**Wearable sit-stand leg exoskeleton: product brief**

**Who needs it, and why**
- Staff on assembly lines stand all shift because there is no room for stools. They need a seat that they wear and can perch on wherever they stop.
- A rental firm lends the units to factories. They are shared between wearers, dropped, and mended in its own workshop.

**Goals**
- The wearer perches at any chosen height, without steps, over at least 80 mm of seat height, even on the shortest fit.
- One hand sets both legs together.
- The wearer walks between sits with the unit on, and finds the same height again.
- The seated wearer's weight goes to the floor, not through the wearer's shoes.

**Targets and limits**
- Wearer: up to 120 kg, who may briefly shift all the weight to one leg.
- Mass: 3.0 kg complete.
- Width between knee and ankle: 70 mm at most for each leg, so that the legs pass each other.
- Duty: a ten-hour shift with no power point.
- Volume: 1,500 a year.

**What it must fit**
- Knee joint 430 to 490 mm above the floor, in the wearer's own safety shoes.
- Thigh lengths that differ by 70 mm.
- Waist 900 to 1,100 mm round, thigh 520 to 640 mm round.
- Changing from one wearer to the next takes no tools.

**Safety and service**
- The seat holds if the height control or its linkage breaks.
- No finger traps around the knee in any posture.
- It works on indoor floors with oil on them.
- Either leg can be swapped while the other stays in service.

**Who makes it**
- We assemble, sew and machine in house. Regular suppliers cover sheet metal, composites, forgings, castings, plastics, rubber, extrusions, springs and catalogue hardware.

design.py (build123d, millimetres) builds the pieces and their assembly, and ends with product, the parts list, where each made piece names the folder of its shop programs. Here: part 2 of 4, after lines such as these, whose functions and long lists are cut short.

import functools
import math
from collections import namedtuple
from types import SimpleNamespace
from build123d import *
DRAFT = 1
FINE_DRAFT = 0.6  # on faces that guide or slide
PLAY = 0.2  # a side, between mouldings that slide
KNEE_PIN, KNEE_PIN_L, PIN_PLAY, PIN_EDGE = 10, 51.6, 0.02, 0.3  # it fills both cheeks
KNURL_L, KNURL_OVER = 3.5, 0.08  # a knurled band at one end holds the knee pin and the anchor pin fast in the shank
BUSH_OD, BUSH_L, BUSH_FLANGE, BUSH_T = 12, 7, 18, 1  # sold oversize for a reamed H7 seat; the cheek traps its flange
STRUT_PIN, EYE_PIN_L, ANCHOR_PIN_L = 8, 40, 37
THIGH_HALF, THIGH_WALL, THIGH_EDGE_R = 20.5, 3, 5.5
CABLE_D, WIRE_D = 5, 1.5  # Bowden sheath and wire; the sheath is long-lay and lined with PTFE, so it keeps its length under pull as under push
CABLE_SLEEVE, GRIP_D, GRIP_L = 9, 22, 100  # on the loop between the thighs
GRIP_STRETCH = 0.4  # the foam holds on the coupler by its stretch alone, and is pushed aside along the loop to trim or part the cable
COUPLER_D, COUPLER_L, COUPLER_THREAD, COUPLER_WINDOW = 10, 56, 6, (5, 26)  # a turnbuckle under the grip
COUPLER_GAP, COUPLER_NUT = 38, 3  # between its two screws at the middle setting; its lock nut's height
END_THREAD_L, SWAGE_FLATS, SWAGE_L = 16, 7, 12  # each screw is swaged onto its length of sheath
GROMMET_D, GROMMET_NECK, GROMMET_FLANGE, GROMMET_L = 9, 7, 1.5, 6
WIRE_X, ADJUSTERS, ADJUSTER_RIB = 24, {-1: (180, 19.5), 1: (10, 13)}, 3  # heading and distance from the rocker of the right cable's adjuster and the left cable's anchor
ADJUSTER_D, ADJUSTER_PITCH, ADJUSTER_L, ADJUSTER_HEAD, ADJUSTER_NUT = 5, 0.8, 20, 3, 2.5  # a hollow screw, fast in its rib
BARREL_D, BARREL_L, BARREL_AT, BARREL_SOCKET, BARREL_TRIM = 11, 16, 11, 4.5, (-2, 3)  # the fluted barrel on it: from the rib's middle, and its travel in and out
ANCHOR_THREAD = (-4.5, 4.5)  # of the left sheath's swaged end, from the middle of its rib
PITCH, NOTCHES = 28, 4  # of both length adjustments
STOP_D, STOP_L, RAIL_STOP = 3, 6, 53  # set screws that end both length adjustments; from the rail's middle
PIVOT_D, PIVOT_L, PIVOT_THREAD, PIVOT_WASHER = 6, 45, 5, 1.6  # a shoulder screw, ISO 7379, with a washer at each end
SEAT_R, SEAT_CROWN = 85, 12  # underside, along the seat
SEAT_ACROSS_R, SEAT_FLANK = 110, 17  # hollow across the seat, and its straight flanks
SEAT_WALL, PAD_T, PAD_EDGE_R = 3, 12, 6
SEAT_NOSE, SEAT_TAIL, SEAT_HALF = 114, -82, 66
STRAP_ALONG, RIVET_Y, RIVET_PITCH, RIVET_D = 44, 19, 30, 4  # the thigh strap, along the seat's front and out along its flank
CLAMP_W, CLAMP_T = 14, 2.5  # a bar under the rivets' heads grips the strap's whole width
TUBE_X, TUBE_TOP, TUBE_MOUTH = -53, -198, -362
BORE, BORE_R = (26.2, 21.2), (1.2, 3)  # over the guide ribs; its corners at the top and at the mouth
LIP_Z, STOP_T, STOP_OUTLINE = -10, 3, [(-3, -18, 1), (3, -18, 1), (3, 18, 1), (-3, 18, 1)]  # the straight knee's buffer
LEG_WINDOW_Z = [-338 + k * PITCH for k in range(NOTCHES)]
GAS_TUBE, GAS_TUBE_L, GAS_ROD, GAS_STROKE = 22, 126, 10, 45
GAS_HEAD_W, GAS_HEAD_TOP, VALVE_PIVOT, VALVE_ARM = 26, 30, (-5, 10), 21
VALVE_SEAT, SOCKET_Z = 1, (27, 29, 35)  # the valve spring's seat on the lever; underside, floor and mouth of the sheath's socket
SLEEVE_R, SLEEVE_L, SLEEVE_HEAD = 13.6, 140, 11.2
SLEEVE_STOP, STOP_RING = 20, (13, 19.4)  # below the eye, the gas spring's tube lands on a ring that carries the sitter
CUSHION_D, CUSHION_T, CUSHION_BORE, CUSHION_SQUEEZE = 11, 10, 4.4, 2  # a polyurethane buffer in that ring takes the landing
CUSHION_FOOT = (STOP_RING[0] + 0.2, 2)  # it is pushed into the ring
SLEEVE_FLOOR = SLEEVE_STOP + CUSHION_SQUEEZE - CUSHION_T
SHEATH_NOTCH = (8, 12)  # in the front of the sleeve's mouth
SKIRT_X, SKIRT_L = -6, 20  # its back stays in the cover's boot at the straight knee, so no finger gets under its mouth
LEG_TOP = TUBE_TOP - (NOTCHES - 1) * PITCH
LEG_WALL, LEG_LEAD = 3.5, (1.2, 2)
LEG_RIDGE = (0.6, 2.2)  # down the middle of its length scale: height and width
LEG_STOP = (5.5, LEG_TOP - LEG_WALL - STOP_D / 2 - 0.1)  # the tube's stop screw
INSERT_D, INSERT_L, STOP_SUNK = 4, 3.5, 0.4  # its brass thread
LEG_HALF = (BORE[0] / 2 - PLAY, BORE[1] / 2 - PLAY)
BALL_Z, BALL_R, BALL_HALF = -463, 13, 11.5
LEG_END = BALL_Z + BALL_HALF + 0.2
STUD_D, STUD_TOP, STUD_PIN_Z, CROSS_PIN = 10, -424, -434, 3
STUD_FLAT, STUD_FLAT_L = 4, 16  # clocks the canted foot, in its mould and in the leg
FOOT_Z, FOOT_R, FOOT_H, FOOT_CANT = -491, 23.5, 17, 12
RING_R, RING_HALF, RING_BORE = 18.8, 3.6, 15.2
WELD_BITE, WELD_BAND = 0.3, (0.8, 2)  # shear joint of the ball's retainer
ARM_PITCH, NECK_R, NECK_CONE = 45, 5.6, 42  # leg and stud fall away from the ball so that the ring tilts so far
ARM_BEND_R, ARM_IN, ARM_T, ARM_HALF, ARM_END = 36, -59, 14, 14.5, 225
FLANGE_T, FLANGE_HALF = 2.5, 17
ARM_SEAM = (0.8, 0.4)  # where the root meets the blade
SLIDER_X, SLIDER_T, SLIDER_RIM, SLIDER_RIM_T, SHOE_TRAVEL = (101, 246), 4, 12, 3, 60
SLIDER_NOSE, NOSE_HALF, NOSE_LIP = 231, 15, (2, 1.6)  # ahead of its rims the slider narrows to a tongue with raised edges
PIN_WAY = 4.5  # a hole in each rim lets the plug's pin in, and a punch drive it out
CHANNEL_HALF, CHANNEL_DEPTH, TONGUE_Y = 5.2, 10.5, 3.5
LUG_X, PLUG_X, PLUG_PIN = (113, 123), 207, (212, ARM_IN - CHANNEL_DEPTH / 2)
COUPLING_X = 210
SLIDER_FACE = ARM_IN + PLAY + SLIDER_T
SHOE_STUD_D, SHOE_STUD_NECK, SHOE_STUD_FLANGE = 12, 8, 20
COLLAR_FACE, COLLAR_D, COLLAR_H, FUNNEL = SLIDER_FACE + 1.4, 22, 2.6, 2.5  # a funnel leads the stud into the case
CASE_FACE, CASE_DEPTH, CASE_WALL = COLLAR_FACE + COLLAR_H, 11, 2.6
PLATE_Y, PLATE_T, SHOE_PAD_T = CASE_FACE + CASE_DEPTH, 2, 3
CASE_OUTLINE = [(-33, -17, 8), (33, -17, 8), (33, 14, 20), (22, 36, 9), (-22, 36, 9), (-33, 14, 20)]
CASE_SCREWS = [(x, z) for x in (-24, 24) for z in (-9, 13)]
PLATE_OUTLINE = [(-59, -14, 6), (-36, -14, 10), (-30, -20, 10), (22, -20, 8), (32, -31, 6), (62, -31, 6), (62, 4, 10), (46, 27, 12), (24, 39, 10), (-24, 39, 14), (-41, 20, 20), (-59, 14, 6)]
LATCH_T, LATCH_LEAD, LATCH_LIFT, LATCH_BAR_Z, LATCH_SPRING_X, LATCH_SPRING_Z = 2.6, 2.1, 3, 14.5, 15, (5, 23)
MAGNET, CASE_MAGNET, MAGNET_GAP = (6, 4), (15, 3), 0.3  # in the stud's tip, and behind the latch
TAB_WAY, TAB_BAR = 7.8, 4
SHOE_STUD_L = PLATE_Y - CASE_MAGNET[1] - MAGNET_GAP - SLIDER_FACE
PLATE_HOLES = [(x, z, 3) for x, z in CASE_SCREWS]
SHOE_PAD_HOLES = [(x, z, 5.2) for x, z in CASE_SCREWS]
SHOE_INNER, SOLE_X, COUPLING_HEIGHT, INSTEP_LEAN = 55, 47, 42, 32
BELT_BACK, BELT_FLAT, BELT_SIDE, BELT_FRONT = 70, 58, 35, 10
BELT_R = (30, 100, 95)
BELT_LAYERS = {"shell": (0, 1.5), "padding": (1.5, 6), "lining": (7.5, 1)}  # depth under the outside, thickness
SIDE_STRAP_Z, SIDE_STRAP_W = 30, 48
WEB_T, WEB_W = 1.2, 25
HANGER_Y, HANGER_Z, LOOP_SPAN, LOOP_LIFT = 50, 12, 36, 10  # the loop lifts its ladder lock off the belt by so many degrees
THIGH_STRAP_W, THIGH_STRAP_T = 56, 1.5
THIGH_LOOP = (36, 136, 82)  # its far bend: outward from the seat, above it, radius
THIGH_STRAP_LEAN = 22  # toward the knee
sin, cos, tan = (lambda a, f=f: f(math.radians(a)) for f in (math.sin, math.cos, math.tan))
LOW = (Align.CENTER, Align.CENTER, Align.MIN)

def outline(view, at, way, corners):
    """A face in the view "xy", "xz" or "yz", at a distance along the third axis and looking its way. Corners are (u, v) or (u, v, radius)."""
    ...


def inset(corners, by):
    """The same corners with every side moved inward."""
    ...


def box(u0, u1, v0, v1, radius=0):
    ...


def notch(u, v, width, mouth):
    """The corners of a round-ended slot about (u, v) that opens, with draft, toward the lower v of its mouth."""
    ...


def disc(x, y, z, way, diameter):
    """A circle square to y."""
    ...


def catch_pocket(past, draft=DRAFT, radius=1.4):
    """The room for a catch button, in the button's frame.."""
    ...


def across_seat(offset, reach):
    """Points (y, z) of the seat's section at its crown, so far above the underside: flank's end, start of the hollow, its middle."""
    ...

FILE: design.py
def ground_pin(diameter, length):
    """As long as the shank is wide, with hardly a chamfer, so that it bears in the whole wall. The knurled end goes in last.."""
    ground, band = (diameter - PIN_PLAY) / 2, (diameter + KNURL_OVER) / 2
    with BuildPart() as pin:
        revolve(outline("xz", 0, 1, [(0, 0), (ground - PIN_EDGE, 0), (ground, PIN_EDGE), (ground, length - KNURL_L), (band, length - KNURL_L), (band, length - PIN_EDGE), (band - PIN_EDGE, length), (0, length)]), Axis.Z)
    return pin.part


def make_knee_pin():
    return ground_pin(KNEE_PIN, KNEE_PIN_L)


def make_anchor_pin():
    return ground_pin(STRUT_PIN, ANCHOR_PIN_L)


def make_stop_buffer():
    with BuildPart() as buffer:
        extrude(outline("xy", 0, 1, STOP_OUTLINE), STOP_T)
    return buffer.part


def make_strut_buffer():
    """Under the sitter it is squeezed by a fifth, flush with the sleeve's ring, in which it has room to bulge.."""
    r, bore, (foot_d, foot_h) = CUSHION_D / 2, CUSHION_BORE / 2, CUSHION_FOOT
    with BuildPart() as buffer:
        revolve(outline("xz", 0, 1, [(bore, 0), (foot_d / 2, 0), (foot_d / 2 - 0.05, foot_h - 0.6), (r, foot_h), (r - 0.3, CUSHION_T, 0.6), (bore + 0.15, CUSHION_T)]), Axis.Z)
    return buffer.part


def sleeve_bore(past):
    """It opens toward the mouth."""
    r, depth = GAS_TUBE / 2 + PLAY, SLEEVE_L - SLEEVE_FLOOR + past
    with BuildPart() as bore:
        with Locations((0, 0, -SLEEVE_L - past)):
            Cone(r + 0.1 + depth * tan(0.55), r + 0.1, depth, align=LOW)
        with Locations((0, 0, -SLEEVE_L)):
            with PolarLocations(r + 2, 4, 45):
                Box(4, 2, depth, align=LOW, mode=Mode.SUBTRACT)
        (inner, outer), lean = (d / 2 for d in STOP_RING), (SLEEVE_STOP - SLEEVE_FLOOR) * tan(FINE_DRAFT)
        revolve(outline("xz", 0, 1, [(inner - lean, -SLEEVE_FLOOR), (inner, 0.3 - SLEEVE_STOP), (inner + 0.3, -SLEEVE_STOP), (outer, -SLEEVE_STOP), (outer + lean, -SLEEVE_FLOOR)]), Axis.Z, mode=Mode.SUBTRACT)
    return bore.part


def skirt_cut(reach=20):
    """Before the skirt, where the release head passes."""
    with BuildPart() as cut:
        extrude(outline("xz", -reach, 1, [(SKIRT_X, -SLEEVE_L), (SKIRT_X - 1.5, -SLEEVE_L - SKIRT_L - 1), (reach, -SLEEVE_L - SKIRT_L - 1), (reach, -SLEEVE_L)]), 2 * reach)
    return cut.part


def make_strut_sleeve(drilled=True):
    """Hangs from the thigh's eye. The gas spring bottoms on its ring on sitting and draws out on standing; the wings close the gap to the shank."""
    wing = [(2, 2), (24, -3, 6), (33, -14, 5), (29, -31, 5), (13, -41), (13, -54), (27, -54.5, 3), (17, -112, 20), (2, -124)]  # the notch passes the knee pin
    with BuildPart() as sleeve:
        revolve(outline("xz", 0, 1, [(0, SLEEVE_HEAD), (SLEEVE_R, SLEEVE_HEAD - 0.2, 6), (SLEEVE_R, -40), (SLEEVE_R + 1.3, -SLEEVE_L - SKIRT_L, 1), (0, -SLEEVE_L - SKIRT_L)]), Axis.Z)
        add(skirt_cut(), mode=Mode.SUBTRACT)
        with BuildPart():
            for s in (-1, 1):
                extrude(outline("yz", 2, 1, box(s * 10.8, s * 13.2, -130, 8)), 34, taper=FINE_DRAFT)
            extrude(outline("xz", -20, 1, wing), 40, mode=Mode.INTERSECT)
        add(sleeve_bore(SKIRT_L), mode=Mode.SUBTRACT)
        extrude(outline("yz", 8, 1, box(-SHEATH_NOTCH[0] / 2, SHEATH_NOTCH[0] / 2, -SLEEVE_L - 4, SHEATH_NOTCH[1] - SLEEVE_L, 3)), 8, taper=-DRAFT, mode=Mode.SUBTRACT)
        for y0, y1, rear in ((-2.4, 2.4, -10.4), (5.1, 9.2, -7.4), (-9.2, -5.1, -7.4)):  # the head is cored from the front
            extrude(outline("yz", rear, 1, box(y0 + 0.15, y1 - 0.15, 3.2 - SLEEVE_FLOOR, 7.5, 1)), 26, taper=-FINE_DRAFT, mode=Mode.SUBTRACT)
        if drilled:
            Cylinder(STRUT_PIN / 2 + 0.05, 40, rotation=(90, 0, 0), mode=Mode.SUBTRACT)
    return sleeve.part


# ---- Inner leg and foot, about the tube's axis ----

LEG_CATCH = Pos(-BORE[0] / 2, 0, LEG_WINDOW_Z[0]) * Rot(0, -90, 0) * Rot(0, 0, 90)  # the button's shoulder, on the tube's rear guide ribs


def stud_bore(past):
    """Its upper end has a flat, so the foot goes in one way only.."""
    with BuildPart() as bore:
        with Locations((0, 0, LEG_END - past)):
            Cylinder(STUD_D / 2 + 0.05, STUD_TOP - LEG_END + past, align=LOW)
        with Locations((0, STUD_FLAT + 0.05, STUD_TOP - STUD_FLAT_L + 0.5)):
            Box(STUD_D, STUD_D, STUD_FLAT_L, align=(Align.CENTER, Align.MIN, Align.MIN), mode=Mode.SUBTRACT)
    return bore.part


def make_inner_leg(drilled=True):
    (a, b), catch, waist = LEG_HALF, LEG_WINDOW_Z[0], LEG_END + 15
    tip, full = a - LEG_LEAD[0], LEG_TOP - LEG_LEAD[1]
    with BuildPart() as leg:
        extrude(outline("xz", 0, 1, [(-tip, LEG_TOP), (tip, LEG_TOP), (a, full), (a, waist, 20), (8.4, LEG_END), (-8.4, LEG_END), (-a, waist, 20), (-a, full)]), b, taper=FINE_DRAFT)
        chamfer(leg.faces().sort_by(Axis.Y)[-1].edges(), 1)
        extrude(outline("yz", -20, 1, [(b + 0.5, waist + 3), (8.2, LEG_END - 0.5), (b + 0.5, LEG_END - 0.5)]), 40, mode=Mode.SUBTRACT)
        with BuildPart(mode=Mode.SUBTRACT):  # two columns of pockets
            tops = [LEG_TOP - LEG_WALL - 12.9 * k for k in range(12)]
            extrude(Sketch([outline("xz", b, -1, box(s * 1.3, s * (a - 3.2), top - 10.5, top, 1)) for top in tops for s in (-1, 1)]), b - 1.8, taper=DRAFT)
            last = tops[-1] - 12.9
            extrude(Sketch([outline("xz", b, -1, [(s * 1.3, last, 1), (s * 9.2, last, 1), (s * 7.6, LEG_END + 6, 1), (s * 1.3, LEG_END + 6, 1)]) for s in (-1, 1)]), b - 1.8, taper=DRAFT)
            extrude(outline("xz", 0, 1, box(-a - 1, a + 1, catch - 7.5, catch + 7.5)), b + 1, taper=DRAFT, mode=Mode.SUBTRACT)
            with Locations((0, 0, LEG_END)):
                Cylinder(STUD_D / 2 + 2.4, STUD_TOP + 3.5 - LEG_END, align=LOW, mode=Mode.SUBTRACT)
        marks = [TUBE_MOUTH - 4 - k * PITCH / 2 for k in range(6)]  # length scale on the back, on each side of a middle ridge
        extrude(Sketch([outline("xz", b, -1, [(-a - 1, z + 1.5), (0.7 - a, z + 0.6), (0.7 - a, z - 0.6), (-a - 1, z - 1.5)]) for z in marks]), b - 1.2, taper=FINE_DRAFT, mode=Mode.SUBTRACT)
        ridge = [(1 - a, catch - 12), (-a - LEG_RIDGE[0], catch - 16), (-a - LEG_RIDGE[0], waist + 5), (1 - a, waist + 1)]
        extrude(outline("xz", 0, 1, ridge), LEG_RIDGE[1] / 2, taper=DRAFT)
        mirror(about=Plane.XZ)
        revolve(outline("xz", 0, 1, [(NECK_R - tan(NECK_CONE), LEG_END - 1), (25, LEG_END - 1), (25, LEG_END + (25 - NECK_R) / tan(NECK_CONE))]), Axis.Z, mode=Mode.SUBTRACT)
        extrude(outline("xz", b, -1, box(LEG_STOP[0] - 1.9, LEG_STOP[0] + 1.9, LEG_STOP[1] - (NOTCHES - 1) * PITCH, LEG_STOP[1])), 2.5, taper=DRAFT, mode=Mode.SUBTRACT)  # way of the stop screw
        add(LEG_CATCH * catch_pocket(1), mode=Mode.SUBTRACT)
        add(stud_bore(1), mode=Mode.SUBTRACT)
        if drilled:
            with Locations((0, 0, STUD_PIN_Z)):
                Cylinder(CROSS_PIN / 2, 30, rotation=(90, 0, 0), mode=Mode.SUBTRACT)
    return leg.part


# Stud and foot have their origin in the middle of the puck
STUD_L, STUD_SHOULDER = STUD_TOP - FOOT_Z, BALL_Z - BALL_HALF - 0.1 - FOOT_Z
STUD_HEAD, STUD_HEAD_Z, STUD_LEAD = 20, (-2.5, 4), 0.8  # the head spreads the load in the rubber, which closes over it
STUD_PROFILE = [(0, STUD_L), (STUD_D / 2 - STUD_LEAD, STUD_L), (STUD_D / 2, STUD_L - STUD_LEAD), (STUD_D / 2, STUD_SHOULDER), (NECK_R, STUD_SHOULDER), (NECK_R, STUD_HEAD_Z[1]),
                (STUD_HEAD / 2, STUD_HEAD_Z[1]), (STUD_HEAD / 2, STUD_HEAD_Z[0]), (0, STUD_HEAD_Z[0])]


def make_foot_stud(drilled=True):
    """Its end bears in the inner leg."""
    with BuildPart() as stud:
        revolve(outline("xz", 0, 1, STUD_PROFILE), Axis.Z)
        with Locations((0, STUD_FLAT, STUD_L - STUD_FLAT_L)):
            Box(STUD_D, STUD_D, STUD_FLAT_L + 1, align=(Align.CENTER, Align.MIN, Align.MIN), mode=Mode.SUBTRACT)
        if drilled:
            with Locations((0, 0, STUD_PIN_Z - FOOT_Z)):
                Cylinder(CROSS_PIN / 2, 30, rotation=(90, 0, 0), mode=Mode.SUBTRACT)
    return stud.part


def make_foot():
    """A rubber puck, moulded over the stud and canted so that it lies flat at a middle seat height."""
    h = FOOT_H / 2
    with BuildPart() as foot:
        revolve(Rot(0, -FOOT_CANT, 0) * outline("xz", 0, 1, [(0, -h), (FOOT_R - 2.5, -h, 5), (FOOT_R + 0.5, h - 5, 4), (12, h + 1, 8), (0, h + 1)]), Axis((0, 0, 0), (-sin(FOOT_CANT), 0, cos(FOOT_CANT))))
        with Locations((0, 0, 4)):
            Cone(10.5, 7.5, STUD_SHOULDER - 7, align=LOW)
        add(make_foot_stud(drilled=False), mode=Mode.SUBTRACT)
    return foot.part


def make_swivel_ball():
    with BuildPart() as ball:
        Sphere(BALL_R)
        Cylinder(BALL_R + 1, 2 * BALL_HALF, mode=Mode.INTERSECT)
        Cylinder(STUD_D / 2 + 0.05, 2 * BALL_R, mode=Mode.SUBTRACT)
    return ball.part


def make_ball_retainer(welded=True):
    """The upper half of the ball's seat, welded into the arm's ring by ultrasound. As moulded it has a lead, an oversize band that melts on its way in, and a trap for the melt.."""
    fit, (low, high) = RING_BORE - 0.03, WELD_BAND
    rim = [(fit, 0.6), (fit, RING_HALF)] if welded else [(fit, 0.6), (fit, low), (RING_BORE + WELD_BITE, low), (RING_BORE + WELD_BITE, high), (fit - 0.25, high), (fit - 0.25, RING_HALF)]
    with BuildPart() as ring:
        revolve(outline("xz", 0, 1, [(10, 0), (RING_BORE - 0.3, 0), *rim, (10, RING_HALF)]), Axis.Z)
        Sphere(BALL_R + 0.1, mode=Mode.SUBTRACT)
    return ring.part


# ---- Shoe arm ----

ARM_MID = ARM_IN - ARM_T / 2
BLADE_X = 58


def arm_stations():
    """Planes across the arm from the ring to the blade, with the half width and half height there."""
    start = ARM_MID + ARM_BEND_R
    on_bend = lambda a: ((ARM_BEND_R * (1 - cos(a)), start - ARM_BEND_R * sin(a), 0), (sin(a), -cos(a), 0))
    rows = [((0, -15, 0), (0, -1, 0), 11.5, 3.4), ((0, -23, 0), (0, -1, 0), 10.8, 5), (*on_bend(8), 10.2, 6.5), (*on_bend(30), 9.5, 8.5), (*on_bend(55), 8.4, 11.3), (*on_bend(80), 7.4, 13.5),
            ((45, ARM_MID, 0), (1, 0, 0), ARM_T / 2, ARM_HALF - 0.2), ((BLADE_X, ARM_MID, 0), (1, 0, 0), ARM_T / 2, ARM_HALF)]
    return [(Plane(at, x_dir=(-way[1], way[0], 0), z_dir=way), w, h) for at, way, w, h in rows]


def arm_section(plane, w, h):
    """Crowned on the outside, nearly flat toward the shoe."""
    lean, r = h * tan(1.2), min(h - 1.2, 5.5)
    return plane * outline("xy", 0, 1, [(w, 0), (w - lean, h, r * 0.45), (3 * lean - w, h, r), (-w, 0), (3 * lean - w, -h, r), (w - lean, -h, r * 0.45)])


def shoe_arm(drilled):
    """The right arm: a ring on the ankle's ball, a root that is hollow from below, and a blade with the slider's channel."""
    stations = arm_stations()
    tip = [(ARM_END, 0, 0), (ARM_END - 0.4, 11, 6), (ARM_END - 10, 20, 0), (ARM_END + 2, 20, 0)]  # what is taken off the blade's end
    with BuildPart() as arm:
        loft([arm_section(*station) for station in stations])
        extrude(arm_section(*stations[-1]), ARM_END - BLADE_X)
        with BuildPart(mode=Mode.SUBTRACT):
            hollow = [(stations[1][0].offset(-4.8), stations[1][1] + 0.4, stations[1][2] - 0.4), *stations[2:]]
            loft([plane * outline("xy", 0, 1, [(w - 3.2, -h - 2), (w - 3.9, h - 3.3, 1.5), (4.4 - w, h - 3.3, 1.5), (3.7 - w, -h - 2)]) for plane, w, h in hollow])
            split(bisect_by=Plane((BLADE_X - 0.5, 0, 0), z_dir=(-cos(DRAFT), 0, -sin(DRAFT))))
        extrude(outline("xz", ARM_IN, -1, box(BLADE_X + 1, ARM_END, 2.6 - ARM_HALF, ARM_HALF - 2.6)), 1, taper=DRAFT)  # the flat face that the slider runs on
        with BuildPart(mode=Mode.SUBTRACT):  # the seam runs round the blade's outside
            plane, w, h = stations[-1]
            extrude(outline("yz", BLADE_X + 1, 1, box(ARM_MID - w - 1, ARM_IN - 3, -h - 1, h + 1)), ARM_SEAM[0])
            extrude(arm_section(plane, w - ARM_SEAM[1], h - ARM_SEAM[1]), 3, mode=Mode.SUBTRACT)
        extrude(outline("xz", ARM_IN, -1, box(SLIDER_X[0] - 4, ARM_END, -FLANGE_HALF, FLANGE_HALF, 2)), FLANGE_T)
        extrude(outline("xz", ARM_IN, -1, box(LUG_X[0], ARM_END + 2, -CHANNEL_HALF - 0.1, CHANNEL_HALF + 0.1)), CHANNEL_DEPTH, taper=FINE_DRAFT, mode=Mode.SUBTRACT)
        extrude(outline("xz", ARM_IN, -1, box(BLADE_X + 3.5, LUG_X[0] - 3.5, -10.5, 10.5, 2)), CHANNEL_DEPTH - 1, taper=DRAFT, mode=Mode.SUBTRACT)
        for s in (-1, 1):
            extrude(outline("xz", ARM_IN, -1, box(LUG_X[0] - 1, ARM_END - 5, s * 7.6, s * 11.2, 1)), CHANNEL_DEPTH - 1.5, taper=DRAFT, mode=Mode.SUBTRACT)
        extrude(outline("xz", ARM_IN + 1, -1, tip + [(x, -z, r) for x, z, r in reversed(tip[1:])]), ARM_T + 2, mode=Mode.SUBTRACT)
        revolve(outline("xz", 0, 1, [(0, -RING_HALF), (RING_R - 0.6, -RING_HALF, 2), (RING_R, 0), (RING_R - 0.4, RING_HALF, 1.6), (0, RING_HALF)]), Axis.Z)
        Sphere(BALL_R + 0.1, mode=Mode.SUBTRACT)
        Cylinder(RING_BORE, 10, align=LOW, mode=Mode.SUBTRACT)
        if drilled:
            with Locations(PLUG_PIN):
                Cylinder(CROSS_PIN / 2, 4 * ARM_HALF, mode=Mode.SUBTRACT)
    return arm.part


def make_shoe_arm_right(drilled=True):
    return shoe_arm(drilled)


def make_shoe_arm_left(drilled=True):
    with BuildPart() as arm:
        add(shoe_arm(drilled))
        mirror(about=Plane.XZ, mode=Mode.REPLACE)
    return arm.part


HOOK_X, HOOK_L, HOOK_Y = (SLIDER_X[0] + 4, ARM_END - SHOE_TRAVEL - 23), 16, ARM_IN - FLANGE_T - PLAY


def hook_windows():
    with BuildPart() as windows:
        extrude(Sketch([outline("xz", HOOK_Y, 1, box(x - 0.2, x + HOOK_L + 0.2, s * (ARM_HALF + 0.1), s * (FLANGE_HALF + PLAY + 0.04))) for x in HOOK_X for s in (-1, 1)]), 8, taper=-FINE_DRAFT)
    return windows.part


def make_arm_slider(drilled=True):
    """Four hooks grip the arm's flanges, and a lug runs in its channel. Turned over it serves the other side."""
    back, inner = ARM_IN + PLAY, FLANGE_HALF + PLAY
    edge = [(SLIDER_X[0], inner + SLIDER_RIM_T, 3), (SLIDER_NOSE, inner + SLIDER_RIM_T, 2), (SLIDER_NOSE, NOSE_HALF, 1.5), (SLIDER_X[1], NOSE_HALF, 3)]
    with BuildPart() as slider:
        extrude(outline("xz", back, 1, edge + [(x, -z, r) for x, z, r in reversed(edge)]), SLIDER_T, taper=2)
        for s in (-1, 1):
            extrude(outline("xz", back, -1, box(SLIDER_X[0] + 3.5, SLIDER_NOSE - 2.5, s * inner, s * (inner + SLIDER_RIM_T))), SLIDER_RIM, taper=FINE_DRAFT)
            extrude(outline("xz", back, -1, box(ARM_END + 1, SLIDER_X[1] - 2.5, s * (NOSE_HALF - 0.4 - NOSE_LIP[0]), s * (NOSE_HALF - 0.4), 0.6)), NOSE_LIP[1], taper=DRAFT)
            for x in HOOK_X:
                extrude(outline("xz", HOOK_Y, -1, box(x, x + HOOK_L, s * (ARM_HALF + 0.3), s * (inner + 1))), 2.4, taper=FINE_DRAFT)
        add(hook_windows(), mode=Mode.SUBTRACT)
        extrude(outline("xz", back, -1, box(*LUG_X, PLAY - CHANNEL_HALF, CHANNEL_HALF - PLAY, 1)), CHANNEL_DEPTH - 0.2, taper=FINE_DRAFT)
        extrude(outline("xz", SLIDER_FACE, -1, box(LUG_X[0] + 2.8, LUG_X[1] - 2.8, -2.4, 2.4, 1)), CHANNEL_DEPTH + 1.2, taper=DRAFT, mode=Mode.SUBTRACT)
        with Locations(Pos(COUPLING_X, back, 0) * Rot(90, 0, 0)):
            CounterSinkHole(2.2, 4.6, SLIDER_T + 1, 90)
        if drilled:  # in line with the pin while the slider is at rest
            with Locations(PLUG_PIN):
                Cylinder(PIN_WAY / 2, 4 * inner, mode=Mode.SUBTRACT)
    return slider.part


def make_arm_plug(drilled=True):
    """Shuts the channel, seats the return spring, and its tongue stops the slider.."""
    floor = ARM_IN - CHANNEL_DEPTH
    with BuildPart() as plug:
        extrude(outline("xz", floor, 1, box(PLUG_X, ARM_END - 0.2, 0.1 - CHANNEL_HALF, CHANNEL_HALF - 0.1, 1)), CHANNEL_DEPTH - 0.3, taper=FINE_DRAFT)
        extrude(outline("xz", floor + TONGUE_Y, 1, box(LUG_X[1] + SHOE_TRAVEL, PLUG_X + 1, -2.6, 2.6, 1)), 3.4, taper=DRAFT)
        extrude(outline("xz", floor, 1, box(PLUG_X + 2.4, ARM_END - 2.6, -2.4, 2.4, 1)), CHANNEL_DEPTH - 2.6, taper=DRAFT, mode=Mode.SUBTRACT)
        if drilled:
            with Locations(PLUG_PIN):
                Cylinder(CROSS_PIN / 2, 4 * CHANNEL_HALF, mode=Mode.SUBTRACT)
    return plug.part



LATCH_Y = CASE_FACE + CASE_WALL + PLAY
GROOVE = (LATCH_Y - SLIDER_FACE - 0.15, LATCH_Y - SLIDER_FACE + LATCH_T + 0.15)
SHOE_STUD_PROFILE = [(0, 0), (SHOE_STUD_FLANGE / 2, 0), (SHOE_STUD_FLANGE / 2, 1.2), (SHOE_STUD_D / 2, 1.2), (SHOE_STUD_D / 2, GROOVE[0]), (SHOE_STUD_NECK / 2, GROOVE[0]), (SHOE_STUD_NECK / 2, GROOVE[1]),
                     (SHOE_STUD_D / 2, GROOVE[1]), (SHOE_STUD_D / 2, GROOVE[1] + 0.6), (4.4, SHOE_STUD_L), (0, SHOE_STUD_L)]


def make_shoe_stud():
    """The funnel centres it, and the magnets draw its cone under the latch, which drops into the groove."""
    with BuildPart() as stud:
        revolve(outline("xz", 0, 1, SHOE_STUD_PROFILE), Axis.Z)
        Cylinder(2, SHOE_STUD_L, align=LOW, mode=Mode.SUBTRACT)  # M4
        with Locations((0, 0, SHOE_STUD_L - MAGNET[1])):
            Cylinder(MAGNET[0] / 2 + 0.05, MAGNET[1], align=LOW, mode=Mode.SUBTRACT)
    return stud.part


def make_coupling_case():
    floor, rim, bore = CASE_FACE + CASE_WALL, PLATE_Y, SHOE_STUD_D + 2 * PLAY
    with BuildPart() as case:
        extrude(outline("xz", rim, -1, CASE_OUTLINE), CASE_DEPTH, taper=5)
        fillet(case.faces().sort_by(Axis.Y)[0].edges(), 3)
        extrude(outline("xz", rim, -1, inset(CASE_OUTLINE, CASE_WALL)), rim - floor, taper=5, mode=Mode.SUBTRACT)
        for s in (-1, 1):  # guide of the latch with its lower stop, and the spring's abutment
            corners = [(12, -0.7), (21.7, -0.7), (21.7, LATCH_SPRING_Z[1] + 2), (11.6, LATCH_SPRING_Z[1] + 2), (11.6, LATCH_SPRING_Z[1]), (19.7, LATCH_SPRING_Z[1]), (19.7, 1.3), (12, 1.3)]
            extrude(outline("xz", floor - 0.5, 1, [(s * x, z) for x, z in corners]), rim - floor + 0.5, taper=FINE_DRAFT)
        for x, z in CASE_SCREWS:
            extrude(disc(x, floor - 0.5, z, 1, 5.4), rim - floor + 0.5, taper=FINE_DRAFT)
            extrude(disc(x, rim, z, -1, 2), rim - floor + 0.3, taper=FINE_DRAFT, mode=Mode.SUBTRACT)
        extrude(disc(0, CASE_FACE, 0, -1, COLLAR_D + 1), COLLAR_H, taper=10)
        extrude(disc(0, COLLAR_FACE, 0, 1, bore + 2 * FUNNEL), FUNNEL, taper=45, mode=Mode.SUBTRACT)
        extrude(disc(0, floor, 0, -1, bore + 1.2), 0.6, taper=45, mode=Mode.SUBTRACT)
        with BuildPart():  # a cradle carries the stud's lower half all the way in, so its groove finds no edge; the cradle's end seats the magnet
            extrude(disc(0, floor - 1, 0, 1, CASE_MAGNET[0] + 3.6), rim - floor + 1, taper=FINE_DRAFT)
            extrude(outline("xz", floor - 1, 1, box(-11, 11, 1, 11)), CASE_DEPTH, taper=-FINE_DRAFT, mode=Mode.SUBTRACT)
        extrude(disc(0, rim, 0, -1, CASE_MAGNET[0] + PLAY), CASE_MAGNET[1], mode=Mode.SUBTRACT)
        extrude(disc(0, rim, 0, -1, bore), rim - COLLAR_FACE, mode=Mode.SUBTRACT)
        extrude(outline("xz", rim, -1, box(-11, 11, 28, 40)), TAB_WAY, taper=DRAFT, mode=Mode.SUBTRACT)  # way out for the pull tab
    return case.part


LATCH_BAR_Y = (LATCH_Y + PLATE_Y) / 2 - 0.1
NOTCH_R = SHOE_STUD_D / 2 + PLAY
NOTCH_Z = SHOE_STUD_NECK / 2 + 0.1 - NOTCH_R


def latch_lead_in():
    """Meets the stud's tip however it lies in the case's hole."""
    with BuildPart() as lead:
        extrude(disc(0, LATCH_Y, NOTCH_Z, 1, 2 * (NOTCH_R + LATCH_LEAD)), LATCH_LEAD, taper=45)
    return lead.part


def make_coupling_latch():
    deep = PLATE_Y - PLAY - LATCH_Y
    with BuildPart() as latch:
        extrude(outline("xz", LATCH_Y, 1, box(-12, 12, 1.35, 9.5)), LATCH_T, taper=DRAFT)
        for s in (-1, 1):  # each post holds a spring
            extrude(outline("xz", LATCH_Y, 1, box(s * 10.8, s * 19.5, 1.3, LATCH_SPRING_Z[1] - LATCH_LIFT, 0.6)), deep, taper=FINE_DRAFT)
            extrude(outline("xz", LATCH_Y + deep, -1, box(s * LATCH_SPRING_X - 2.6, s * LATCH_SPRING_X + 2.6, LATCH_SPRING_Z[0], LATCH_SPRING_Z[1])), deep - 1.6, taper=FINE_DRAFT, mode=Mode.SUBTRACT)
        with Locations((0, LATCH_BAR_Y, LATCH_BAR_Z)):  # bar of the pull tab
            Cylinder(TAB_BAR / 2, 23, rotation=(0, 90, 0))
        extrude(disc(0, LATCH_Y, NOTCH_Z, 1, 2 * NOTCH_R), 4, mode=Mode.SUBTRACT)
        add(latch_lead_in(), mode=Mode.SUBTRACT)
    return latch.part


def make_shoe_plate():
    """Flat, so it serves both shoes. It shuts the coupling's case and takes the three straps."""
    with BuildPart() as plate:
        extrude(outline("xy", 0, 1, PLATE_OUTLINE), PLATE_T)
        for x, y, size in PLATE_HOLES:
            with Locations((x, y)):
                Hole(size / 2)
    return plate.part


def make_shoe_pad():
    with BuildPart() as pad:
        extrude(outline("xy", 0, 1, PLATE_OUTLINE), SHOE_PAD_T)
        for x, y, size in SHOE_PAD_HOLES:
            with Locations((x, y)):
                Hole(size / 2)
    return pad.part


# ---- Webbing and cloth. A strip starts at the origin toward +x, with its middle at z = 0 and its width along y ----

Run = namedtuple("Run", "length angle radius edges", defaults=(0, 0, None))  # a flat run, or a bend toward +z; edges: where the two edges lie at its end
Strip = namedtuple("Strip", "thickness edges runs holes", defaults=((),))  # holes: (x, y, diameter) in the first run


def bend(angle, radius, edges=None):
    return Run(0, angle, radius, edges)


def wide(width):
    return (-width / 2, width / 2)


def after(runs, t=WEB_T):
    """Where a strip stands at the end of these runs."""
    at = Location()
    for run in runs:
        r = math.copysign(run.radius + t / 2, run.angle)
        at = at * Pos(run.length, 0, r) * Rot(0, -run.angle, 0) * Pos(0, 0, -r)
    return at


def strip_part(strip):
    t, edges, at = strip.thickness, strip.edges, Location()
    cross = lambda place, e: place * outline("yz", 0, 1, box(*e, -t / 2, t / 2))
    with BuildPart() as part:
        for run in strip.runs:
            ends = run.edges or edges
            if run.angle:
                if ends == edges:
                    pivot = at * Pos(0, 0, math.copysign(run.radius + t / 2, run.angle))
                    revolve(cross(at, edges), Axis(pivot.position, pivot.y_axis.direction * -math.copysign(1, run.angle)), abs(run.angle))
                else:
                    loft([cross(at * after([bend(run.angle * k / 6, run.radius)], t), [a + (b - a) * k / 6 for a, b in zip(edges, ends)]) for k in range(7)])
            else:
                extrude(at * outline("xy", -t / 2, 1, [(0, edges[0]), (run.length, ends[0]), (run.length, ends[1]), (0, edges[1])]), t)
            at, edges = at * after([run], t), ends
        for x, y, d in strip.holes:
            with Locations((x, y, 0)):
                Cylinder(d / 2, 2 * t, mode=Mode.SUBTRACT)
    return part.part


SEAM = 0.1  # between two layers that are sewn together
LAYER = WEB_T + SEAM
BAND_LAP = 0.45  # of a loop's span, on each side of its middle


def eye(radius, back, way=1, t=WEB_T, lean=70, gap=SEAM):
    """Round a bar and back along itself, to so far behind the bar."""
    slope = ((radius + t / 2) * (1 + cos(lean)) - 2.5 * t * (1 - cos(lean)) - t - gap) / sin(lean)
    closed = (radius + 3 * t) * sin(lean) + slope * cos(lean)
    return [bend(way * (180 + lean), radius), Run(slope), bend(-way * lean, 2 * t), Run(back - closed)]


def band(width, span, r0, r1):
    """A sewn loop round two bars. Its ends lap along nearly all of its lower run."""
    lean = math.degrees(math.asin((r1 - r0) / span))
    run, lap = span * cos(lean), span * BAND_LAP
    return Strip(WEB_T, wide(width), [Run(run / 2 + lap), bend(180 + 2 * lean, r1), Run(run), bend(180 - 2 * lean, r0 + LAYER / (1 + cos(2 * lean))), Run(run / 2 + lap)])


def band_place(span, r0, r1):
    """Puts a band's first bar at the origin and its second along +x."""
    lean = math.degrees(math.asin((r1 - r0) / span))
    return Pos(span, 0, 0) * Rot(0, lean, 0) * Pos(-span * cos(lean) / 2 - span * BAND_LAP, 0, -r1 - WEB_T / 2)


def belt_strip(layer):
    """From the right front end round the back to the left one; it is deepest over the small of the back."""
    depth, t = BELT_LAYERS[layer]
    small, rear, front = (r - depth - t for r in BELT_R)
    back, hip, side, end = (-50, 48), (-14, 66), (0, 76), (-2, 66)
    half = [(Run(BELT_FRONT), end), (bend(90, front), end), (Run(BELT_SIDE), side), (bend(45, rear), side), (Run(BELT_FLAT), hip), (bend(45, small), (-45, 50)), (Run(2 * BELT_BACK), back)]
    right = [run._replace(edges=after) for (run, _), (_, after) in zip(half, half[1:] + half[-1:])]
    return Strip(t, end, right + [run._replace(edges=before) for run, before in reversed(half[:-1])])


BAR_25, BAR_50, SEAT_BAR, ADJUST_25 = 2.9, 3.7, 4.8, 3.4  # inside radius of webbing round each kind of bar
Buckle = namedtuple("Buckle", "strap width height plug socket deep bar wrap wall mouth dual")  # dual: both halves have an adjuster
BUCKLE_25, BUCKLE_50 = Buckle(25, 31, 8, 19, 31, 22.4, 3.2, ADJUST_25, 1.4, 6, False), Buckle(50, 57, 10, 27, 59, 38.4, 5, BAR_50, 1.8, 9, True)


def adjuster_bar(b, end):
    """The middle bar of a buckle's adjuster, from where the halves meet."""
    return end - b.bar - b.wrap - 4.2


BELT_DEPTH = BELT_R[0] * (1 - cos(45)) + BELT_FLAT * sin(45) + BELT_R[1] * cos(45) + BELT_SIDE + BELT_R[2]
BELT_HALF = BELT_BACK + BELT_R[0] * sin(45) + BELT_FLAT * cos(45) + BELT_R[1] * (1 - sin(45))
SIDE_RING_AT, SIDE_RING_BARS, PANEL_END = 24, 12, 27  # along the belt's slanting flat
PANEL_EDGES = (-50, 56)
TAB_LAP, TAB_HOOK, TAB_LOOP = 32, 28, 52  # the tab's seam; degrees of hook and of loop tape round the belt's front corner

FRONT_SEAM, FRONT_FOLD, KEEPER_Y, KEEPER_W = 55, 53, 50, 10  # degrees round that corner, where each front strap begins and its tail folds
FRONT_BAR = (adjuster_bar(BUCKLE_50, BUCKLE_50.plug) + adjuster_bar(BUCKLE_50, BUCKLE_50.socket)) / 2
FRONT_RUN = BELT_HALF - BELT_R[2] - FRONT_BAR
KEEPER_R = 2.5 * WEB_T + 2 * SEAM
LOCK_BARS, HANGER_DROP, HANGER_SPAN = (0, 10, 18), 59, 30  # the ladder lock's bars; from its middle one to the buckle's; on to the seat
LOCK_TAIL = [*eye(ADJUST_25, 13), bend(-55, 3)]  # round a ladder lock's middle bar and out under its end bar
THIGH_LAP, THIGH_LOOP_TAPE, THIGH_HOOK_TAPE = 32, 70, 40  # degrees past the top of the thigh: the inner strap's end, the outer one's; length of the hook tape
LOOP_TAPE_W, LOOP_RIBS, LOOP_GROOVE = 50, 6, (2, 0.6)  # ribbed loop elastic: the grooves' width and depth
THIGH_LAYERS = {name: THIGH_LOOP[2] + THIGH_STRAP_T + SEAM + k * LAYER for k, name in enumerate(("loop", "hook", "inner"))}


def strap_shift(heading, radius):
    """How far toward the knee the thigh strap lies where its far bend has that heading."""
    return (THIGH_LOOP[1] - radius * cos(heading) - 25) * tan(THIGH_STRAP_LEAN)


def thigh_strap(way, side):
    """From under the seat's flank, round the thigh, to the closure on top. way is 1 for the outer strap, which lies under the inner one."""
    t, corner = THIGH_STRAP_T, 12
    y, z = across_seat(-t / 2, SEAT_HALF)[1]
    flank = (SEAT_HALF + 4 - y) / cos(SEAT_FLANK)
    centre = Vector(y + flank * cos(SEAT_FLANK) - (corner + t / 2) * sin(SEAT_FLANK), z - SEAT_CROWN + flank * sin(SEAT_FLANK) + (corner + t / 2) * cos(SEAT_FLANK))
    radius = THIGH_LOOP[2] if way > 0 else THIGH_LAYERS["inner"]
    span = Vector(way * THIGH_LOOP[0], THIGH_LOOP[1]) - centre
    heading = math.degrees(math.atan2(span.Y, span.X) - math.asin((radius - corner) / span.length))
    leaning = lambda a: tuple(e - side * way * strap_shift(a, radius) for e in wide(THIGH_STRAP_W))
    turns = [heading + (180 + (THIGH_LOOP_TAPE if way > 0 else THIGH_LAP) - heading) * k / 6 for k in range(7)]
    runs = [Run(flank), bend(heading - SEAT_FLANK, corner), Run(math.sqrt(span.length ** 2 - (radius - corner) ** 2), edges=leaning(heading)), *[bend(b - a, radius, leaning(b)) for a, b in zip(turns, turns[1:])]]
    holes = [(RIVET_Y, k * RIVET_PITCH / 2, RIVET_D + 0.2) for k in (-1, 1)]
    return Strip(t, wide(THIGH_STRAP_W), runs, holes), (y, z - SEAT_CROWN)


SHOE_OUTER = PLATE_Y - WEB_T / 2  # the straps' middle, where they are sewn to the plate


def across_shoe(layer, radius):
    """The flat between two bends, from the plate to the shoe's inner side, where the three straps lie on each other."""
    return SHOE_INNER + layer * LAYER - SHOE_OUTER - 2 * radius - WEB_T


def shoe_strap(layer, first, radius, last, end=()):
    return Strip(WEB_T, wide(WEB_W), [Run(first), bend(90, radius), Run(across_shoe(layer, radius)), bend(90, radius), Run(last), *end])


SOLE_START, HEEL_START, INSTEP_START = -8, -34, (45, 2)
INSTEP_TAB, INSTEP_BARS, INSTEP_FOLD, INSTEP_INNER, INSTEP_R, INSTEP_LAP = 32, (0, 9), 8, 61, 18, 50  # the instep strap folds back through a ring and holds by hook and loop
HEEL_TAB, HEEL_R = [Run(26), bend(45, 6), Run(9)], 34  # a ladder lock lies on the heel's outer corner
HEEL_LOCK = after(HEEL_TAB) * Pos(0, 0, -BAR_25 - WEB_T / 2)
HEEL_BAR = HEEL_LOCK * Pos(LOCK_BARS[1], 0, ADJUST_25 + WEB_T / 2)  # where the heel strap leaves the lock's middle bar
HEEL_TAIL = [Run(45), *[run._replace(angle=-run.angle) for run in reversed(LOCK_TAIL)]]


def heel_strap():
    """From its free tail through the lock and round the heel, to the seam on the sole strap."""
    corner = [Run(10), bend(45, 12)]
    at = (HEEL_BAR * after(corner)).position
    back = SHOE_INNER + LAYER - SHOE_OUTER - at.Z - HEEL_R - WEB_T / 2
    return Strip(WEB_T, wide(WEB_W), [*HEEL_TAIL, *corner, Run(back), bend(90, HEEL_R), Run(SOLE_X + 12 - HEEL_START + at.X - HEEL_R)])


def on_belt(corner, angle, layer):
    """A bend round one of the belt's corners, so many layers outside its shell."""
    return bend(angle, BELT_R[corner] + SEAM + layer * LAYER)


SIDE_RUN = BELT_FLAT - SIDE_RING_AT - SIDE_RING_BARS
HANGER_END = eye(ADJUST_25, 33)[::-1]
STRIPS = {
    **{f"belt_{layer}": belt_strip(layer) for layer in BELT_LAYERS},
    "belt_panel": Strip(WEB_T, (-30, 58), [Run(PANEL_END, edges=(-45, 56)), on_belt(0, 45, 0)._replace(edges=PANEL_EDGES), Run(2 * BELT_BACK), on_belt(0, 45, 0)._replace(edges=(-45, 56)), Run(PANEL_END, edges=(-30, 58))]),
    "belt_loop": Strip(WEB_T, wide(SIDE_STRAP_W), [Run(2), on_belt(0, -45, 1), Run(SIDE_RING_AT), *eye(BAR_50, SIDE_RING_AT), on_belt(0, 45, 2), Run(2)]),
    "side_strap": Strip(WEB_T, wide(SIDE_STRAP_W), [Run(BELT_SIDE - 3), on_belt(1, -45, 0), Run(SIDE_RUN), *eye(BAR_50 + LAYER, SIDE_RUN), on_belt(1, 45, 1), Run(BELT_SIDE - 3)]),
    "belt_tab": Strip(WEB_T, wide(SIDE_STRAP_W), [Run(TAB_LAP), on_belt(2, -TAB_HOOK, 2), Run(2), bend(-8, BELT_R[2], wide(22)), Run(2), bend(-7, BELT_R[2], wide(16)), Run(3, edges=wide(8))]),
    "belt_strap": Strip(WEB_T, wide(SIDE_STRAP_W), [Run(2), on_belt(2, FRONT_SEAM - 90, 0), Run(FRONT_RUN), *eye(BAR_50, FRONT_RUN), on_belt(2, 90 - FRONT_FOLD, 1), Run(2), bend(-180, WEB_T), Run(2),
                                                    bend(FRONT_FOLD - 90, BELT_R[2] + SEAM + LAYER + 3 * WEB_T), Run(BELT_HALF - BELT_R[2] - KEEPER_Y + KEEPER_W / 2)]),
    "belt_keeper": band(KEEPER_W, SIDE_STRAP_W, KEEPER_R, KEEPER_R),
    "hanger_loop": band(WEB_W, LOOP_SPAN, BAR_25, BAR_25),
    "hanger_webbing": Strip(WEB_T, wide(WEB_W), [*HANGER_END, Run(HANGER_DROP), *LOCK_TAIL, Run(7), bend(55, 6), Run(52)]),
    "hanger_strap": band(WEB_W, HANGER_SPAN, BAR_25, SEAT_BAR),
    **{f"thigh_strap_{where}_{hand}": thigh_strap(way, side)[0] for where, way in (("outer", 1), ("inner", -1)) for hand, side in (("right", -1), ("left", 1))},
    "thigh_tab": Strip(WEB_T, wide(36), [Run(2), bend(14, THIGH_LAYERS["inner"] + THIGH_STRAP_T + SEAM), Run(2)]),
    "sole_strap": shoe_strap(0, COUPLING_HEIGHT + SOLE_START - 8 - WEB_T, 8, COUPLING_HEIGHT + 4),
    "heel_tab": Strip(WEB_T, wide(WEB_W), [*HEEL_TAB, *eye(BAR_25, HEEL_TAB[2].length, -1), bend(-45, HEEL_TAB[1].radius + LAYER), HEEL_TAB[0]]),
    "heel_strap": heel_strap(),
    "instep_strap": shoe_strap(2, INSTEP_INNER, INSTEP_R, INSTEP_FOLD, [*eye(BAR_25, INSTEP_FOLD, -1, lean=35, gap=2 * LAYER + SEAM), bend(-90, INSTEP_R + 3 * LAYER), Run(INSTEP_LAP)]),
    "instep_tab": Strip(WEB_T, wide(WEB_W), [Run(INSTEP_TAB), *eye(BAR_25, INSTEP_TAB)]),
    "pull_tab": Strip(1, wide(20), [Run(62), *eye(TAB_BAR / 2 + 0.2, 60, t=1, lean=25)]),
}
TAPES = {  # hook and loop, bought by the roll
    "belt_hook": Strip(WEB_T, wide(50), [Run(2), on_belt(2, -TAB_HOOK, 1)]),
    "belt_loop": Strip(WEB_T, wide(50), [Run(2), on_belt(2, -TAB_LOOP, 0)]),
    "thigh_hook": Strip(WEB_T, wide(38), [bend(THIGH_HOOK_TAPE, THIGH_LAYERS["hook"])]),
    "instep_hook": Strip(WEB_T, wide(WEB_W), [Run(40)]),
    "instep_loop": Strip(WEB_T, wide(WEB_W), [Run(INSTEP_INNER / 3), bend(90, INSTEP_R + LAYER), Run(across_shoe(2, INSTEP_R))]),
}


def make_belt_shell():
    return strip_part(STRIPS["belt_shell"])


def make_belt_padding():
    return strip_part(STRIPS["belt_padding"])


def make_belt_lining():
    return strip_part(STRIPS["belt_lining"])


def make_belt_panel():
    return strip_part(STRIPS["belt_panel"])


def make_belt_loop():
    return strip_part(STRIPS["belt_loop"])


def make_side_strap():
    return strip_part(STRIPS["side_strap"])


def make_belt_tab():
    return strip_part(STRIPS["belt_tab"])


def make_belt_strap():
    return strip_part(STRIPS["belt_strap"])


def make_belt_keeper():
    return strip_part(STRIPS["belt_keeper"])


def make_hanger_loop():
    return strip_part(STRIPS["hanger_loop"])


def make_hanger_webbing():
    return strip_part(STRIPS["hanger_webbing"])


def make_hanger_strap():
    return strip_part(STRIPS["hanger_strap"])


def make_thigh_strap_outer_right():
    return strip_part(STRIPS["thigh_strap_outer_right"])


def make_thigh_strap_outer_left():
    return strip_part(STRIPS["thigh_strap_outer_left"])


def make_thigh_strap_inner_right():
    return strip_part(STRIPS["thigh_strap_inner_right"])


def make_thigh_strap_inner_left():
    return strip_part(STRIPS["thigh_strap_inner_left"])


def make_thigh_tab():
    return strip_part(STRIPS["thigh_tab"])


def make_sole_strap():
    return strip_part(STRIPS["sole_strap"])


def make_heel_tab():
    return strip_part(STRIPS["heel_tab"])


def make_heel_strap():
    return strip_part(STRIPS["heel_strap"])


def make_instep_strap():
    return strip_part(STRIPS["instep_strap"])


def make_instep_tab():
    return strip_part(STRIPS["instep_tab"])


def make_pull_tab():
    return strip_part(STRIPS["pull_tab"])


# ---- Bought parts ----

def make_tape(name):
    return strip_part(TAPES[name])


def make_thigh_loop_tape(side):
    """Covers the outer strap from the seat's edge to its end, so the hook tape grips on thighs of 460 to 720 round."""
    (width, depth), t, pitch = LOOP_GROOVE, WEB_T, LOOP_TAPE_W / LOOP_RIBS
    grooves = [(k * pitch - LOOP_TAPE_W / 2 + y, z - t / 2) for k in range(1, LOOP_RIBS) for y, z in ((-width / 2, 0), (0, depth), (width / 2, 0))]
    section = outline("yz", 0, 1, [(-LOOP_TAPE_W / 2, -t / 2), *grooves, (LOOP_TAPE_W / 2, -t / 2), (LOOP_TAPE_W / 2, t / 2), (-LOOP_TAPE_W / 2, t / 2)])
    flat, *bends = thigh_strap(1, side)[0].runs[2:]
    at, middle = Pos(flat.length, 0, 0), sum(flat.edges) / 2
    with BuildPart() as tape:
        loft([section, at * Pos(0, middle, 0) * section], ruled=True)
        for run in bends:
            end = sum(run.edges) / 2
            loft([at * after([bend(run.angle * k / 4, THIGH_LAYERS["loop"])]) * Pos(0, middle + (end - middle) * k / 4, 0) * section for k in range(5)])
            at, middle = at * after([bend(run.angle, THIGH_LAYERS["loop"])]), end
    return tape.part


VALVE_TIP = VALVE_PIVOT[0] + VALVE_ARM


def make_gas_spring_rod():
    """With its Bowden release head. Origin at the head's pin."""
    top = GAS_HEAD_TOP + GAS_STROKE + 26
    with BuildPart() as rod:
        Cylinder(9, GAS_HEAD_W, rotation=(90, 0, 0))
        extrude(outline("xy", 0, 1, box(-8.9, 8.9, -9, 9, 2.5)), GAS_HEAD_TOP - 5)
        under, floor, mouth = SOCKET_Z  # a slotted socket takes the sheath's end
        extrude(outline("xz", 0, 1, [(8, under - 4.5), (VALVE_TIP - 3, under - 4.5), (VALVE_TIP - 3, under), (VALVE_TIP, under), (VALVE_TIP, floor), (8, floor)]), 3.4, both=True)
        with Locations((VALVE_TIP, 0, under)):
            Cylinder(CABLE_D / 2 + 1, mouth - under, align=LOW)
        with Locations((VALVE_TIP, 0, floor)):
            Cylinder(CABLE_D / 2 + 0.1, mouth - floor, align=LOW, mode=Mode.SUBTRACT)
        extrude(outline("xy", under, 1, notch(VALVE_TIP, 0, WIRE_D + 0.3, -5)), mouth - under, mode=Mode.SUBTRACT)
        with BuildSketch(Plane.XY.offset(GAS_HEAD_TOP - 5)):  # lock nut: sets the valve's free play, and stops the tube at the lowest seat
            RegularPolygon(8, 6, rotation=30)
        extrude(amount=5)
        with Locations((0, 0, GAS_HEAD_TOP)):
            Cylinder(GAS_ROD / 2, top - GAS_HEAD_TOP, align=LOW)
        with Locations((0, 0, top - 6)):  # piston
            Cylinder(GAS_TUBE / 2 - 1.6, 6, align=LOW)
        with Locations((0, 0, VALVE_PIVOT[1] - 3)):
            Box(20, 5.4, 13, align=LOW, mode=Mode.SUBTRACT)
        with Locations((0, 0, 0)):
            Cylinder(STRUT_PIN / 2 + 0.05, 30, rotation=(90, 0, 0), mode=Mode.SUBTRACT)
        with Locations((VALVE_PIVOT[0], 0, VALVE_PIVOT[1])):
            Cylinder(1.55, 30, rotation=(90, 0, 0), mode=Mode.SUBTRACT)
    return rod.part


def make_gas_spring_tube():
    r = GAS_TUBE / 2
    with BuildPart() as tube:
        revolve(outline("xz", 0, 1, [(GAS_ROD / 2 + 0.05, 0), (r - 2, 0), (r, 2), (r, GAS_TUBE_L - 1.5), (r - 1.5, GAS_TUBE_L), (0, GAS_TUBE_L), (0, GAS_TUBE_L - 5), (r - 1.5, GAS_TUBE_L - 5), (r - 1.5, 20), (GAS_ROD / 2 + 0.05, 20)]), Axis.Z)
    return tube.part


def make_gas_spring_lever():
    with BuildPart() as lever:  # from its pivot
        extrude(outline("xz", -2.5, 1, [(-2.5, -2.5, 2), (VALVE_ARM + 3, -2.5, 1), (VALVE_ARM + 3, VALVE_SEAT, 0.5), (VALVE_ARM - 4, VALVE_SEAT), (5, 2.5), (-2.5, 2.5, 2)]), 5)
        Cylinder(1.5, 18, rotation=(90, 0, 0))
        extrude(outline("xy", -3, 1, notch(VALVE_ARM, 0, WIRE_D + 0.3, -3)), 6, mode=Mode.SUBTRACT)  # the wire is laid in from the side
    return lever.part


def make_knee_bush():
    with BuildPart() as bush:
        revolve(outline("xz", 0, 1, [(KNEE_PIN / 2 + 0.03, BUSH_T), (BUSH_FLANGE / 2, BUSH_T), (BUSH_FLANGE / 2, 0), (BUSH_OD / 2, 0), (BUSH_OD / 2, BUSH_T - BUSH_L + 0.8), (BUSH_OD / 2 - 0.4, BUSH_T - BUSH_L), (KNEE_PIN / 2 + 0.03, BUSH_T - BUSH_L)]), Axis.Z)
    return bush.part


def make_dowel(d, length):
    lead = d / 5
    with BuildPart() as pin:  # ISO 8734
        revolve(outline("xz", 0, 1, [(0, 0), (d / 2 - lead * tan(15), 0), (d / 2, lead), (d / 2, length, 0.08 * d), (0, length)]), Axis.Z)
    return pin.part


def make_insert():
    with BuildPart() as insert:
        Cylinder(INSERT_D / 2, INSERT_L, align=(Align.CENTER, Align.CENTER, Align.MAX))
        Hole(STOP_D / 2)
    return insert.part


def make_grommet():
    """A metal ferrule that comes swaged onto the sheath. Shut in between the shells, it takes any pull on the loop.."""
    r, neck, low = GROMMET_D / 2, GROMMET_NECK / 2, -THIGH_WALL - GROMMET_FLANGE
    with BuildPart() as grommet:
        revolve(outline("xz", 0, 1, [(CABLE_D / 2, low), (r, low), (r, -THIGH_WALL), (neck, -THIGH_WALL), (neck, 0), (r, 0), (neck, GROMMET_L), (CABLE_D / 2, GROMMET_L)]), Axis.Z)
    return grommet.part


WIRE_WAY = WIRE_D / 2 + 0.3  # radius, through the hollow screws


def make_cable_adjuster():
    """A hollow screw. Origin in the middle of the rib that its head and nut grip."""
    with BuildPart() as adjuster:
        with BuildSketch(Plane.XY.offset(-ADJUSTER_RIB / 2 - 0.02)):
            RegularPolygon(4, 6, major_radius=False, rotation=90)
        extrude(amount=-ADJUSTER_HEAD)
        with Locations((0, 0, -ADJUSTER_RIB / 2 - 0.02)):
            Cylinder(ADJUSTER_D / 2, ADJUSTER_L, align=LOW)
        Hole(WIRE_WAY)
    return adjuster.part


BARREL_THREAD_L = BARREL_L - BARREL_SOCKET - 1


def make_adjuster_barrel():
    """Runs on the hollow screw and carries the sheath's end.."""
    with BuildPart() as barrel:
        Cylinder(BARREL_D / 2, BARREL_L, align=LOW)
        chamfer(barrel.edges().filter_by(GeomType.CIRCLE), 0.5)
        with PolarLocations(BARREL_D / 2 + 0.3, 12):
            Cylinder(0.9, BARREL_L, align=LOW, mode=Mode.SUBTRACT)
        Cylinder(ADJUSTER_D / 2, BARREL_THREAD_L, align=LOW, mode=Mode.SUBTRACT)
        with Locations((0, 0, BARREL_L)):
            CounterBoreHole(WIRE_WAY, CABLE_D / 2 + 0.1, BARREL_SOCKET)
    return barrel.part


def swaged_end(diameter, low, high):
    """A hollow screw, threaded from low to high, whose hexagon is swaged onto the sheath.."""
    with BuildPart() as end:
        with Locations((0, 0, low)):
            Cylinder(diameter / 2, high - low, align=LOW)
        with BuildSketch(Plane.XY.offset(high)):
            RegularPolygon(SWAGE_FLATS / 2, 6, major_radius=False)
        extrude(amount=SWAGE_L)
        with Locations((0, 0, high + SWAGE_L)):
            CounterBoreHole(WIRE_WAY, CABLE_D / 2, SWAGE_L - 1)
    return end.part


def make_cable_anchor():
    return swaged_end(ADJUSTER_D, *ANCHOR_THREAD)


def make_coupler_end():
    return swaged_end(COUPLER_THREAD, 0, END_THREAD_L)


def make_cable_coupler():
    """A turnbuckle, with a right-hand and a left-hand thread, that joins the two sheaths against pull and push and trims the left cable by 5 each way.
    One wire's nipple hooks into the other's keyhole end through its window, so each leg is built and mended alone. The wires' ends are."""
    with BuildPart() as coupler:
        Cylinder(COUPLER_D / 2, COUPLER_L)
        chamfer(coupler.edges().filter_by(GeomType.CIRCLE), 0.6)
        Hole(COUPLER_THREAD / 2)
        with BuildSketch(Plane.YZ):
            SlotOverall(COUPLER_WINDOW[1], COUPLER_WINDOW[0], rotation=90)
        extrude(amount=-COUPLER_D, mode=Mode.SUBTRACT)
    return coupler.part


def make_coupler_nut():
    with BuildPart() as nut:  # knurled
        Cylinder(COUPLER_D / 2, COUPLER_NUT, align=LOW)
        chamfer(nut.edges().filter_by(GeomType.CIRCLE), 0.4)
        Hole(COUPLER_THREAD / 2)
    return nut.part


def make_loop_grip():
    with BuildPart() as grip:
        Cylinder(GRIP_D / 2, GRIP_L)
        fillet(grip.edges().filter_by(GeomType.CIRCLE), 3)
        Hole((COUPLER_D - GRIP_STRETCH) / 2)
    return grip.part


SPRING_PIN_D = 3  # nominal diameter: that of the drilled hole
SPRING_PIN_L = 16  # length
SPRING_PIN_WALL = 0.3  # wall thickness
SPRING_PIN_CHAMFER = 0.6  # length of the tapered ends
SPRING_PIN_SLOT = 0.36  # slot width, fitted


def make_spring_pin_pin():
    with BuildPart() as pin:
        with Locations((0, 0, -SPRING_PIN_L / 2)):
            Cylinder(SPRING_PIN_D / 2, SPRING_PIN_L)
            chamfer(pin.edges().filter_by(GeomType.CIRCLE), SPRING_PIN_CHAMFER, 0.5 * SPRING_PIN_WALL)
            Cylinder(SPRING_PIN_D / 2 - SPRING_PIN_WALL, SPRING_PIN_L, mode=Mode.SUBTRACT)
        with Locations((0, -SPRING_PIN_D / 2, -SPRING_PIN_L / 2)):
            Box(SPRING_PIN_SLOT, SPRING_PIN_D, SPRING_PIN_L, mode=Mode.SUBTRACT)
    return pin.part


def make_stop_screw():
    with BuildPart() as screw:  # ISO 4026
        Cylinder(STOP_D / 2, STOP_L, align=(Align.CENTER, Align.CENTER, Align.MAX))
        chamfer(screw.edges().filter_by(GeomType.CIRCLE), 0.3)
        with BuildSketch():
            RegularPolygon(STOP_D / 4, 6, major_radius=False)
        extrude(amount=-2, mode=Mode.SUBTRACT)
    return screw.part


def make_tapping_screw(d, length):
    r, h = 0.95 * d, 0.83 * d
    with BuildPart() as screw:
        revolve(outline("xz", 0, 1, [(0, h), (0.65 * r, h), (r, 0.55 * h), (r, 0), (d / 2, 0), (d / 2, 0.8 * d - length), (0.1 * d, -length), (0, -length)]), Axis.Z)
        with Locations((0, 0, h)):
            Box(r, 0.2 * d, h, mode=Mode.SUBTRACT)
            Box(0.2 * d, r, h, mode=Mode.SUBTRACT)
    return screw.part


def make_countersunk_screw(d, length):
    with BuildPart() as screw:
        revolve(outline("xz", 0, 1, [(0, 0), (1.12 * d, 0), (d / 2, -0.62 * d), (d / 2, 0.1 * d - length), (0.4 * d, -length), (0, -length)]), Axis.Z)
        with BuildSketch():
            RegularPolygon(0.31 * d, 6, major_radius=False)
        extrude(amount=-0.44 * d, mode=Mode.SUBTRACT)
    return screw.part


PIVOT_NECK, PIVOT_END = 2.4, 9.5  # below the shoulder


def make_pivot_screw():
    """Origin at the end of its ground shoulder."""
    r, m, top = PIVOT_D / 2, PIVOT_THREAD / 2, PIVOT_L + 4.5
    with BuildPart() as screw:
        revolve(outline("xz", 0, 1, [(0, top), (4.6, top), (5, top - 0.4), (5, PIVOT_L), (r - 0.2, PIVOT_L), (r - 0.2, PIVOT_L - 2), (r, PIVOT_L - 2), (r, 0.2), (r - 0.2, 0), (1.9, 0), (1.9, -PIVOT_NECK),
                                     (m, -PIVOT_NECK), (m, 0.5 - PIVOT_END), (m - 0.5, -PIVOT_END), (0, -PIVOT_END)]), Axis.Z)
        with BuildSketch(Plane.XY.offset(top)):
            RegularPolygon(1.5, 6, major_radius=False)
        extrude(amount=-2.4, mode=Mode.SUBTRACT)
    return screw.part


def make_pivot_washer():
    with BuildPart() as washer:
        Cylinder(PIVOT_D, PIVOT_WASHER, align=LOW)
        Hole(PIVOT_D / 2 + 0.2)
    return washer.part


def make_nut(d, flats, height, collar=0):
    with BuildPart() as nut:
        with BuildSketch():
            RegularPolygon(flats / 2, 6, major_radius=False)
        extrude(amount=height)
        if collar:
            with Locations((0, 0, height)):
                Cone(0.47 * flats, 0.4 * flats, collar, align=LOW)
        Hole(d / 2)
    return nut.part


RIVET_GRIP = SEAT_WALL + THIGH_STRAP_T + CLAMP_T


def make_rivet():
    r, h = 0.875 * RIVET_D, 0.6 * RIVET_D  # of its round heads
    dome = (r * r + h * h) / (2 * h)
    with BuildPart() as rivet:
        with Locations((0, 0, h - dome), (0, 0, dome - h - RIVET_GRIP)):
            Sphere(dome)
        with Locations((0, 0, -RIVET_GRIP / 2)):
            Box(3 * r, 3 * r, RIVET_GRIP, mode=Mode.SUBTRACT)
            Cylinder(RIVET_D / 2, RIVET_GRIP)
    return rivet.part


def make_magnet(d, height):
    with BuildPart() as magnet:
        Cylinder(d / 2, height, align=LOW)
    return magnet.part


Coil = namedtuple("Coil", "wire outer coils free fitted")
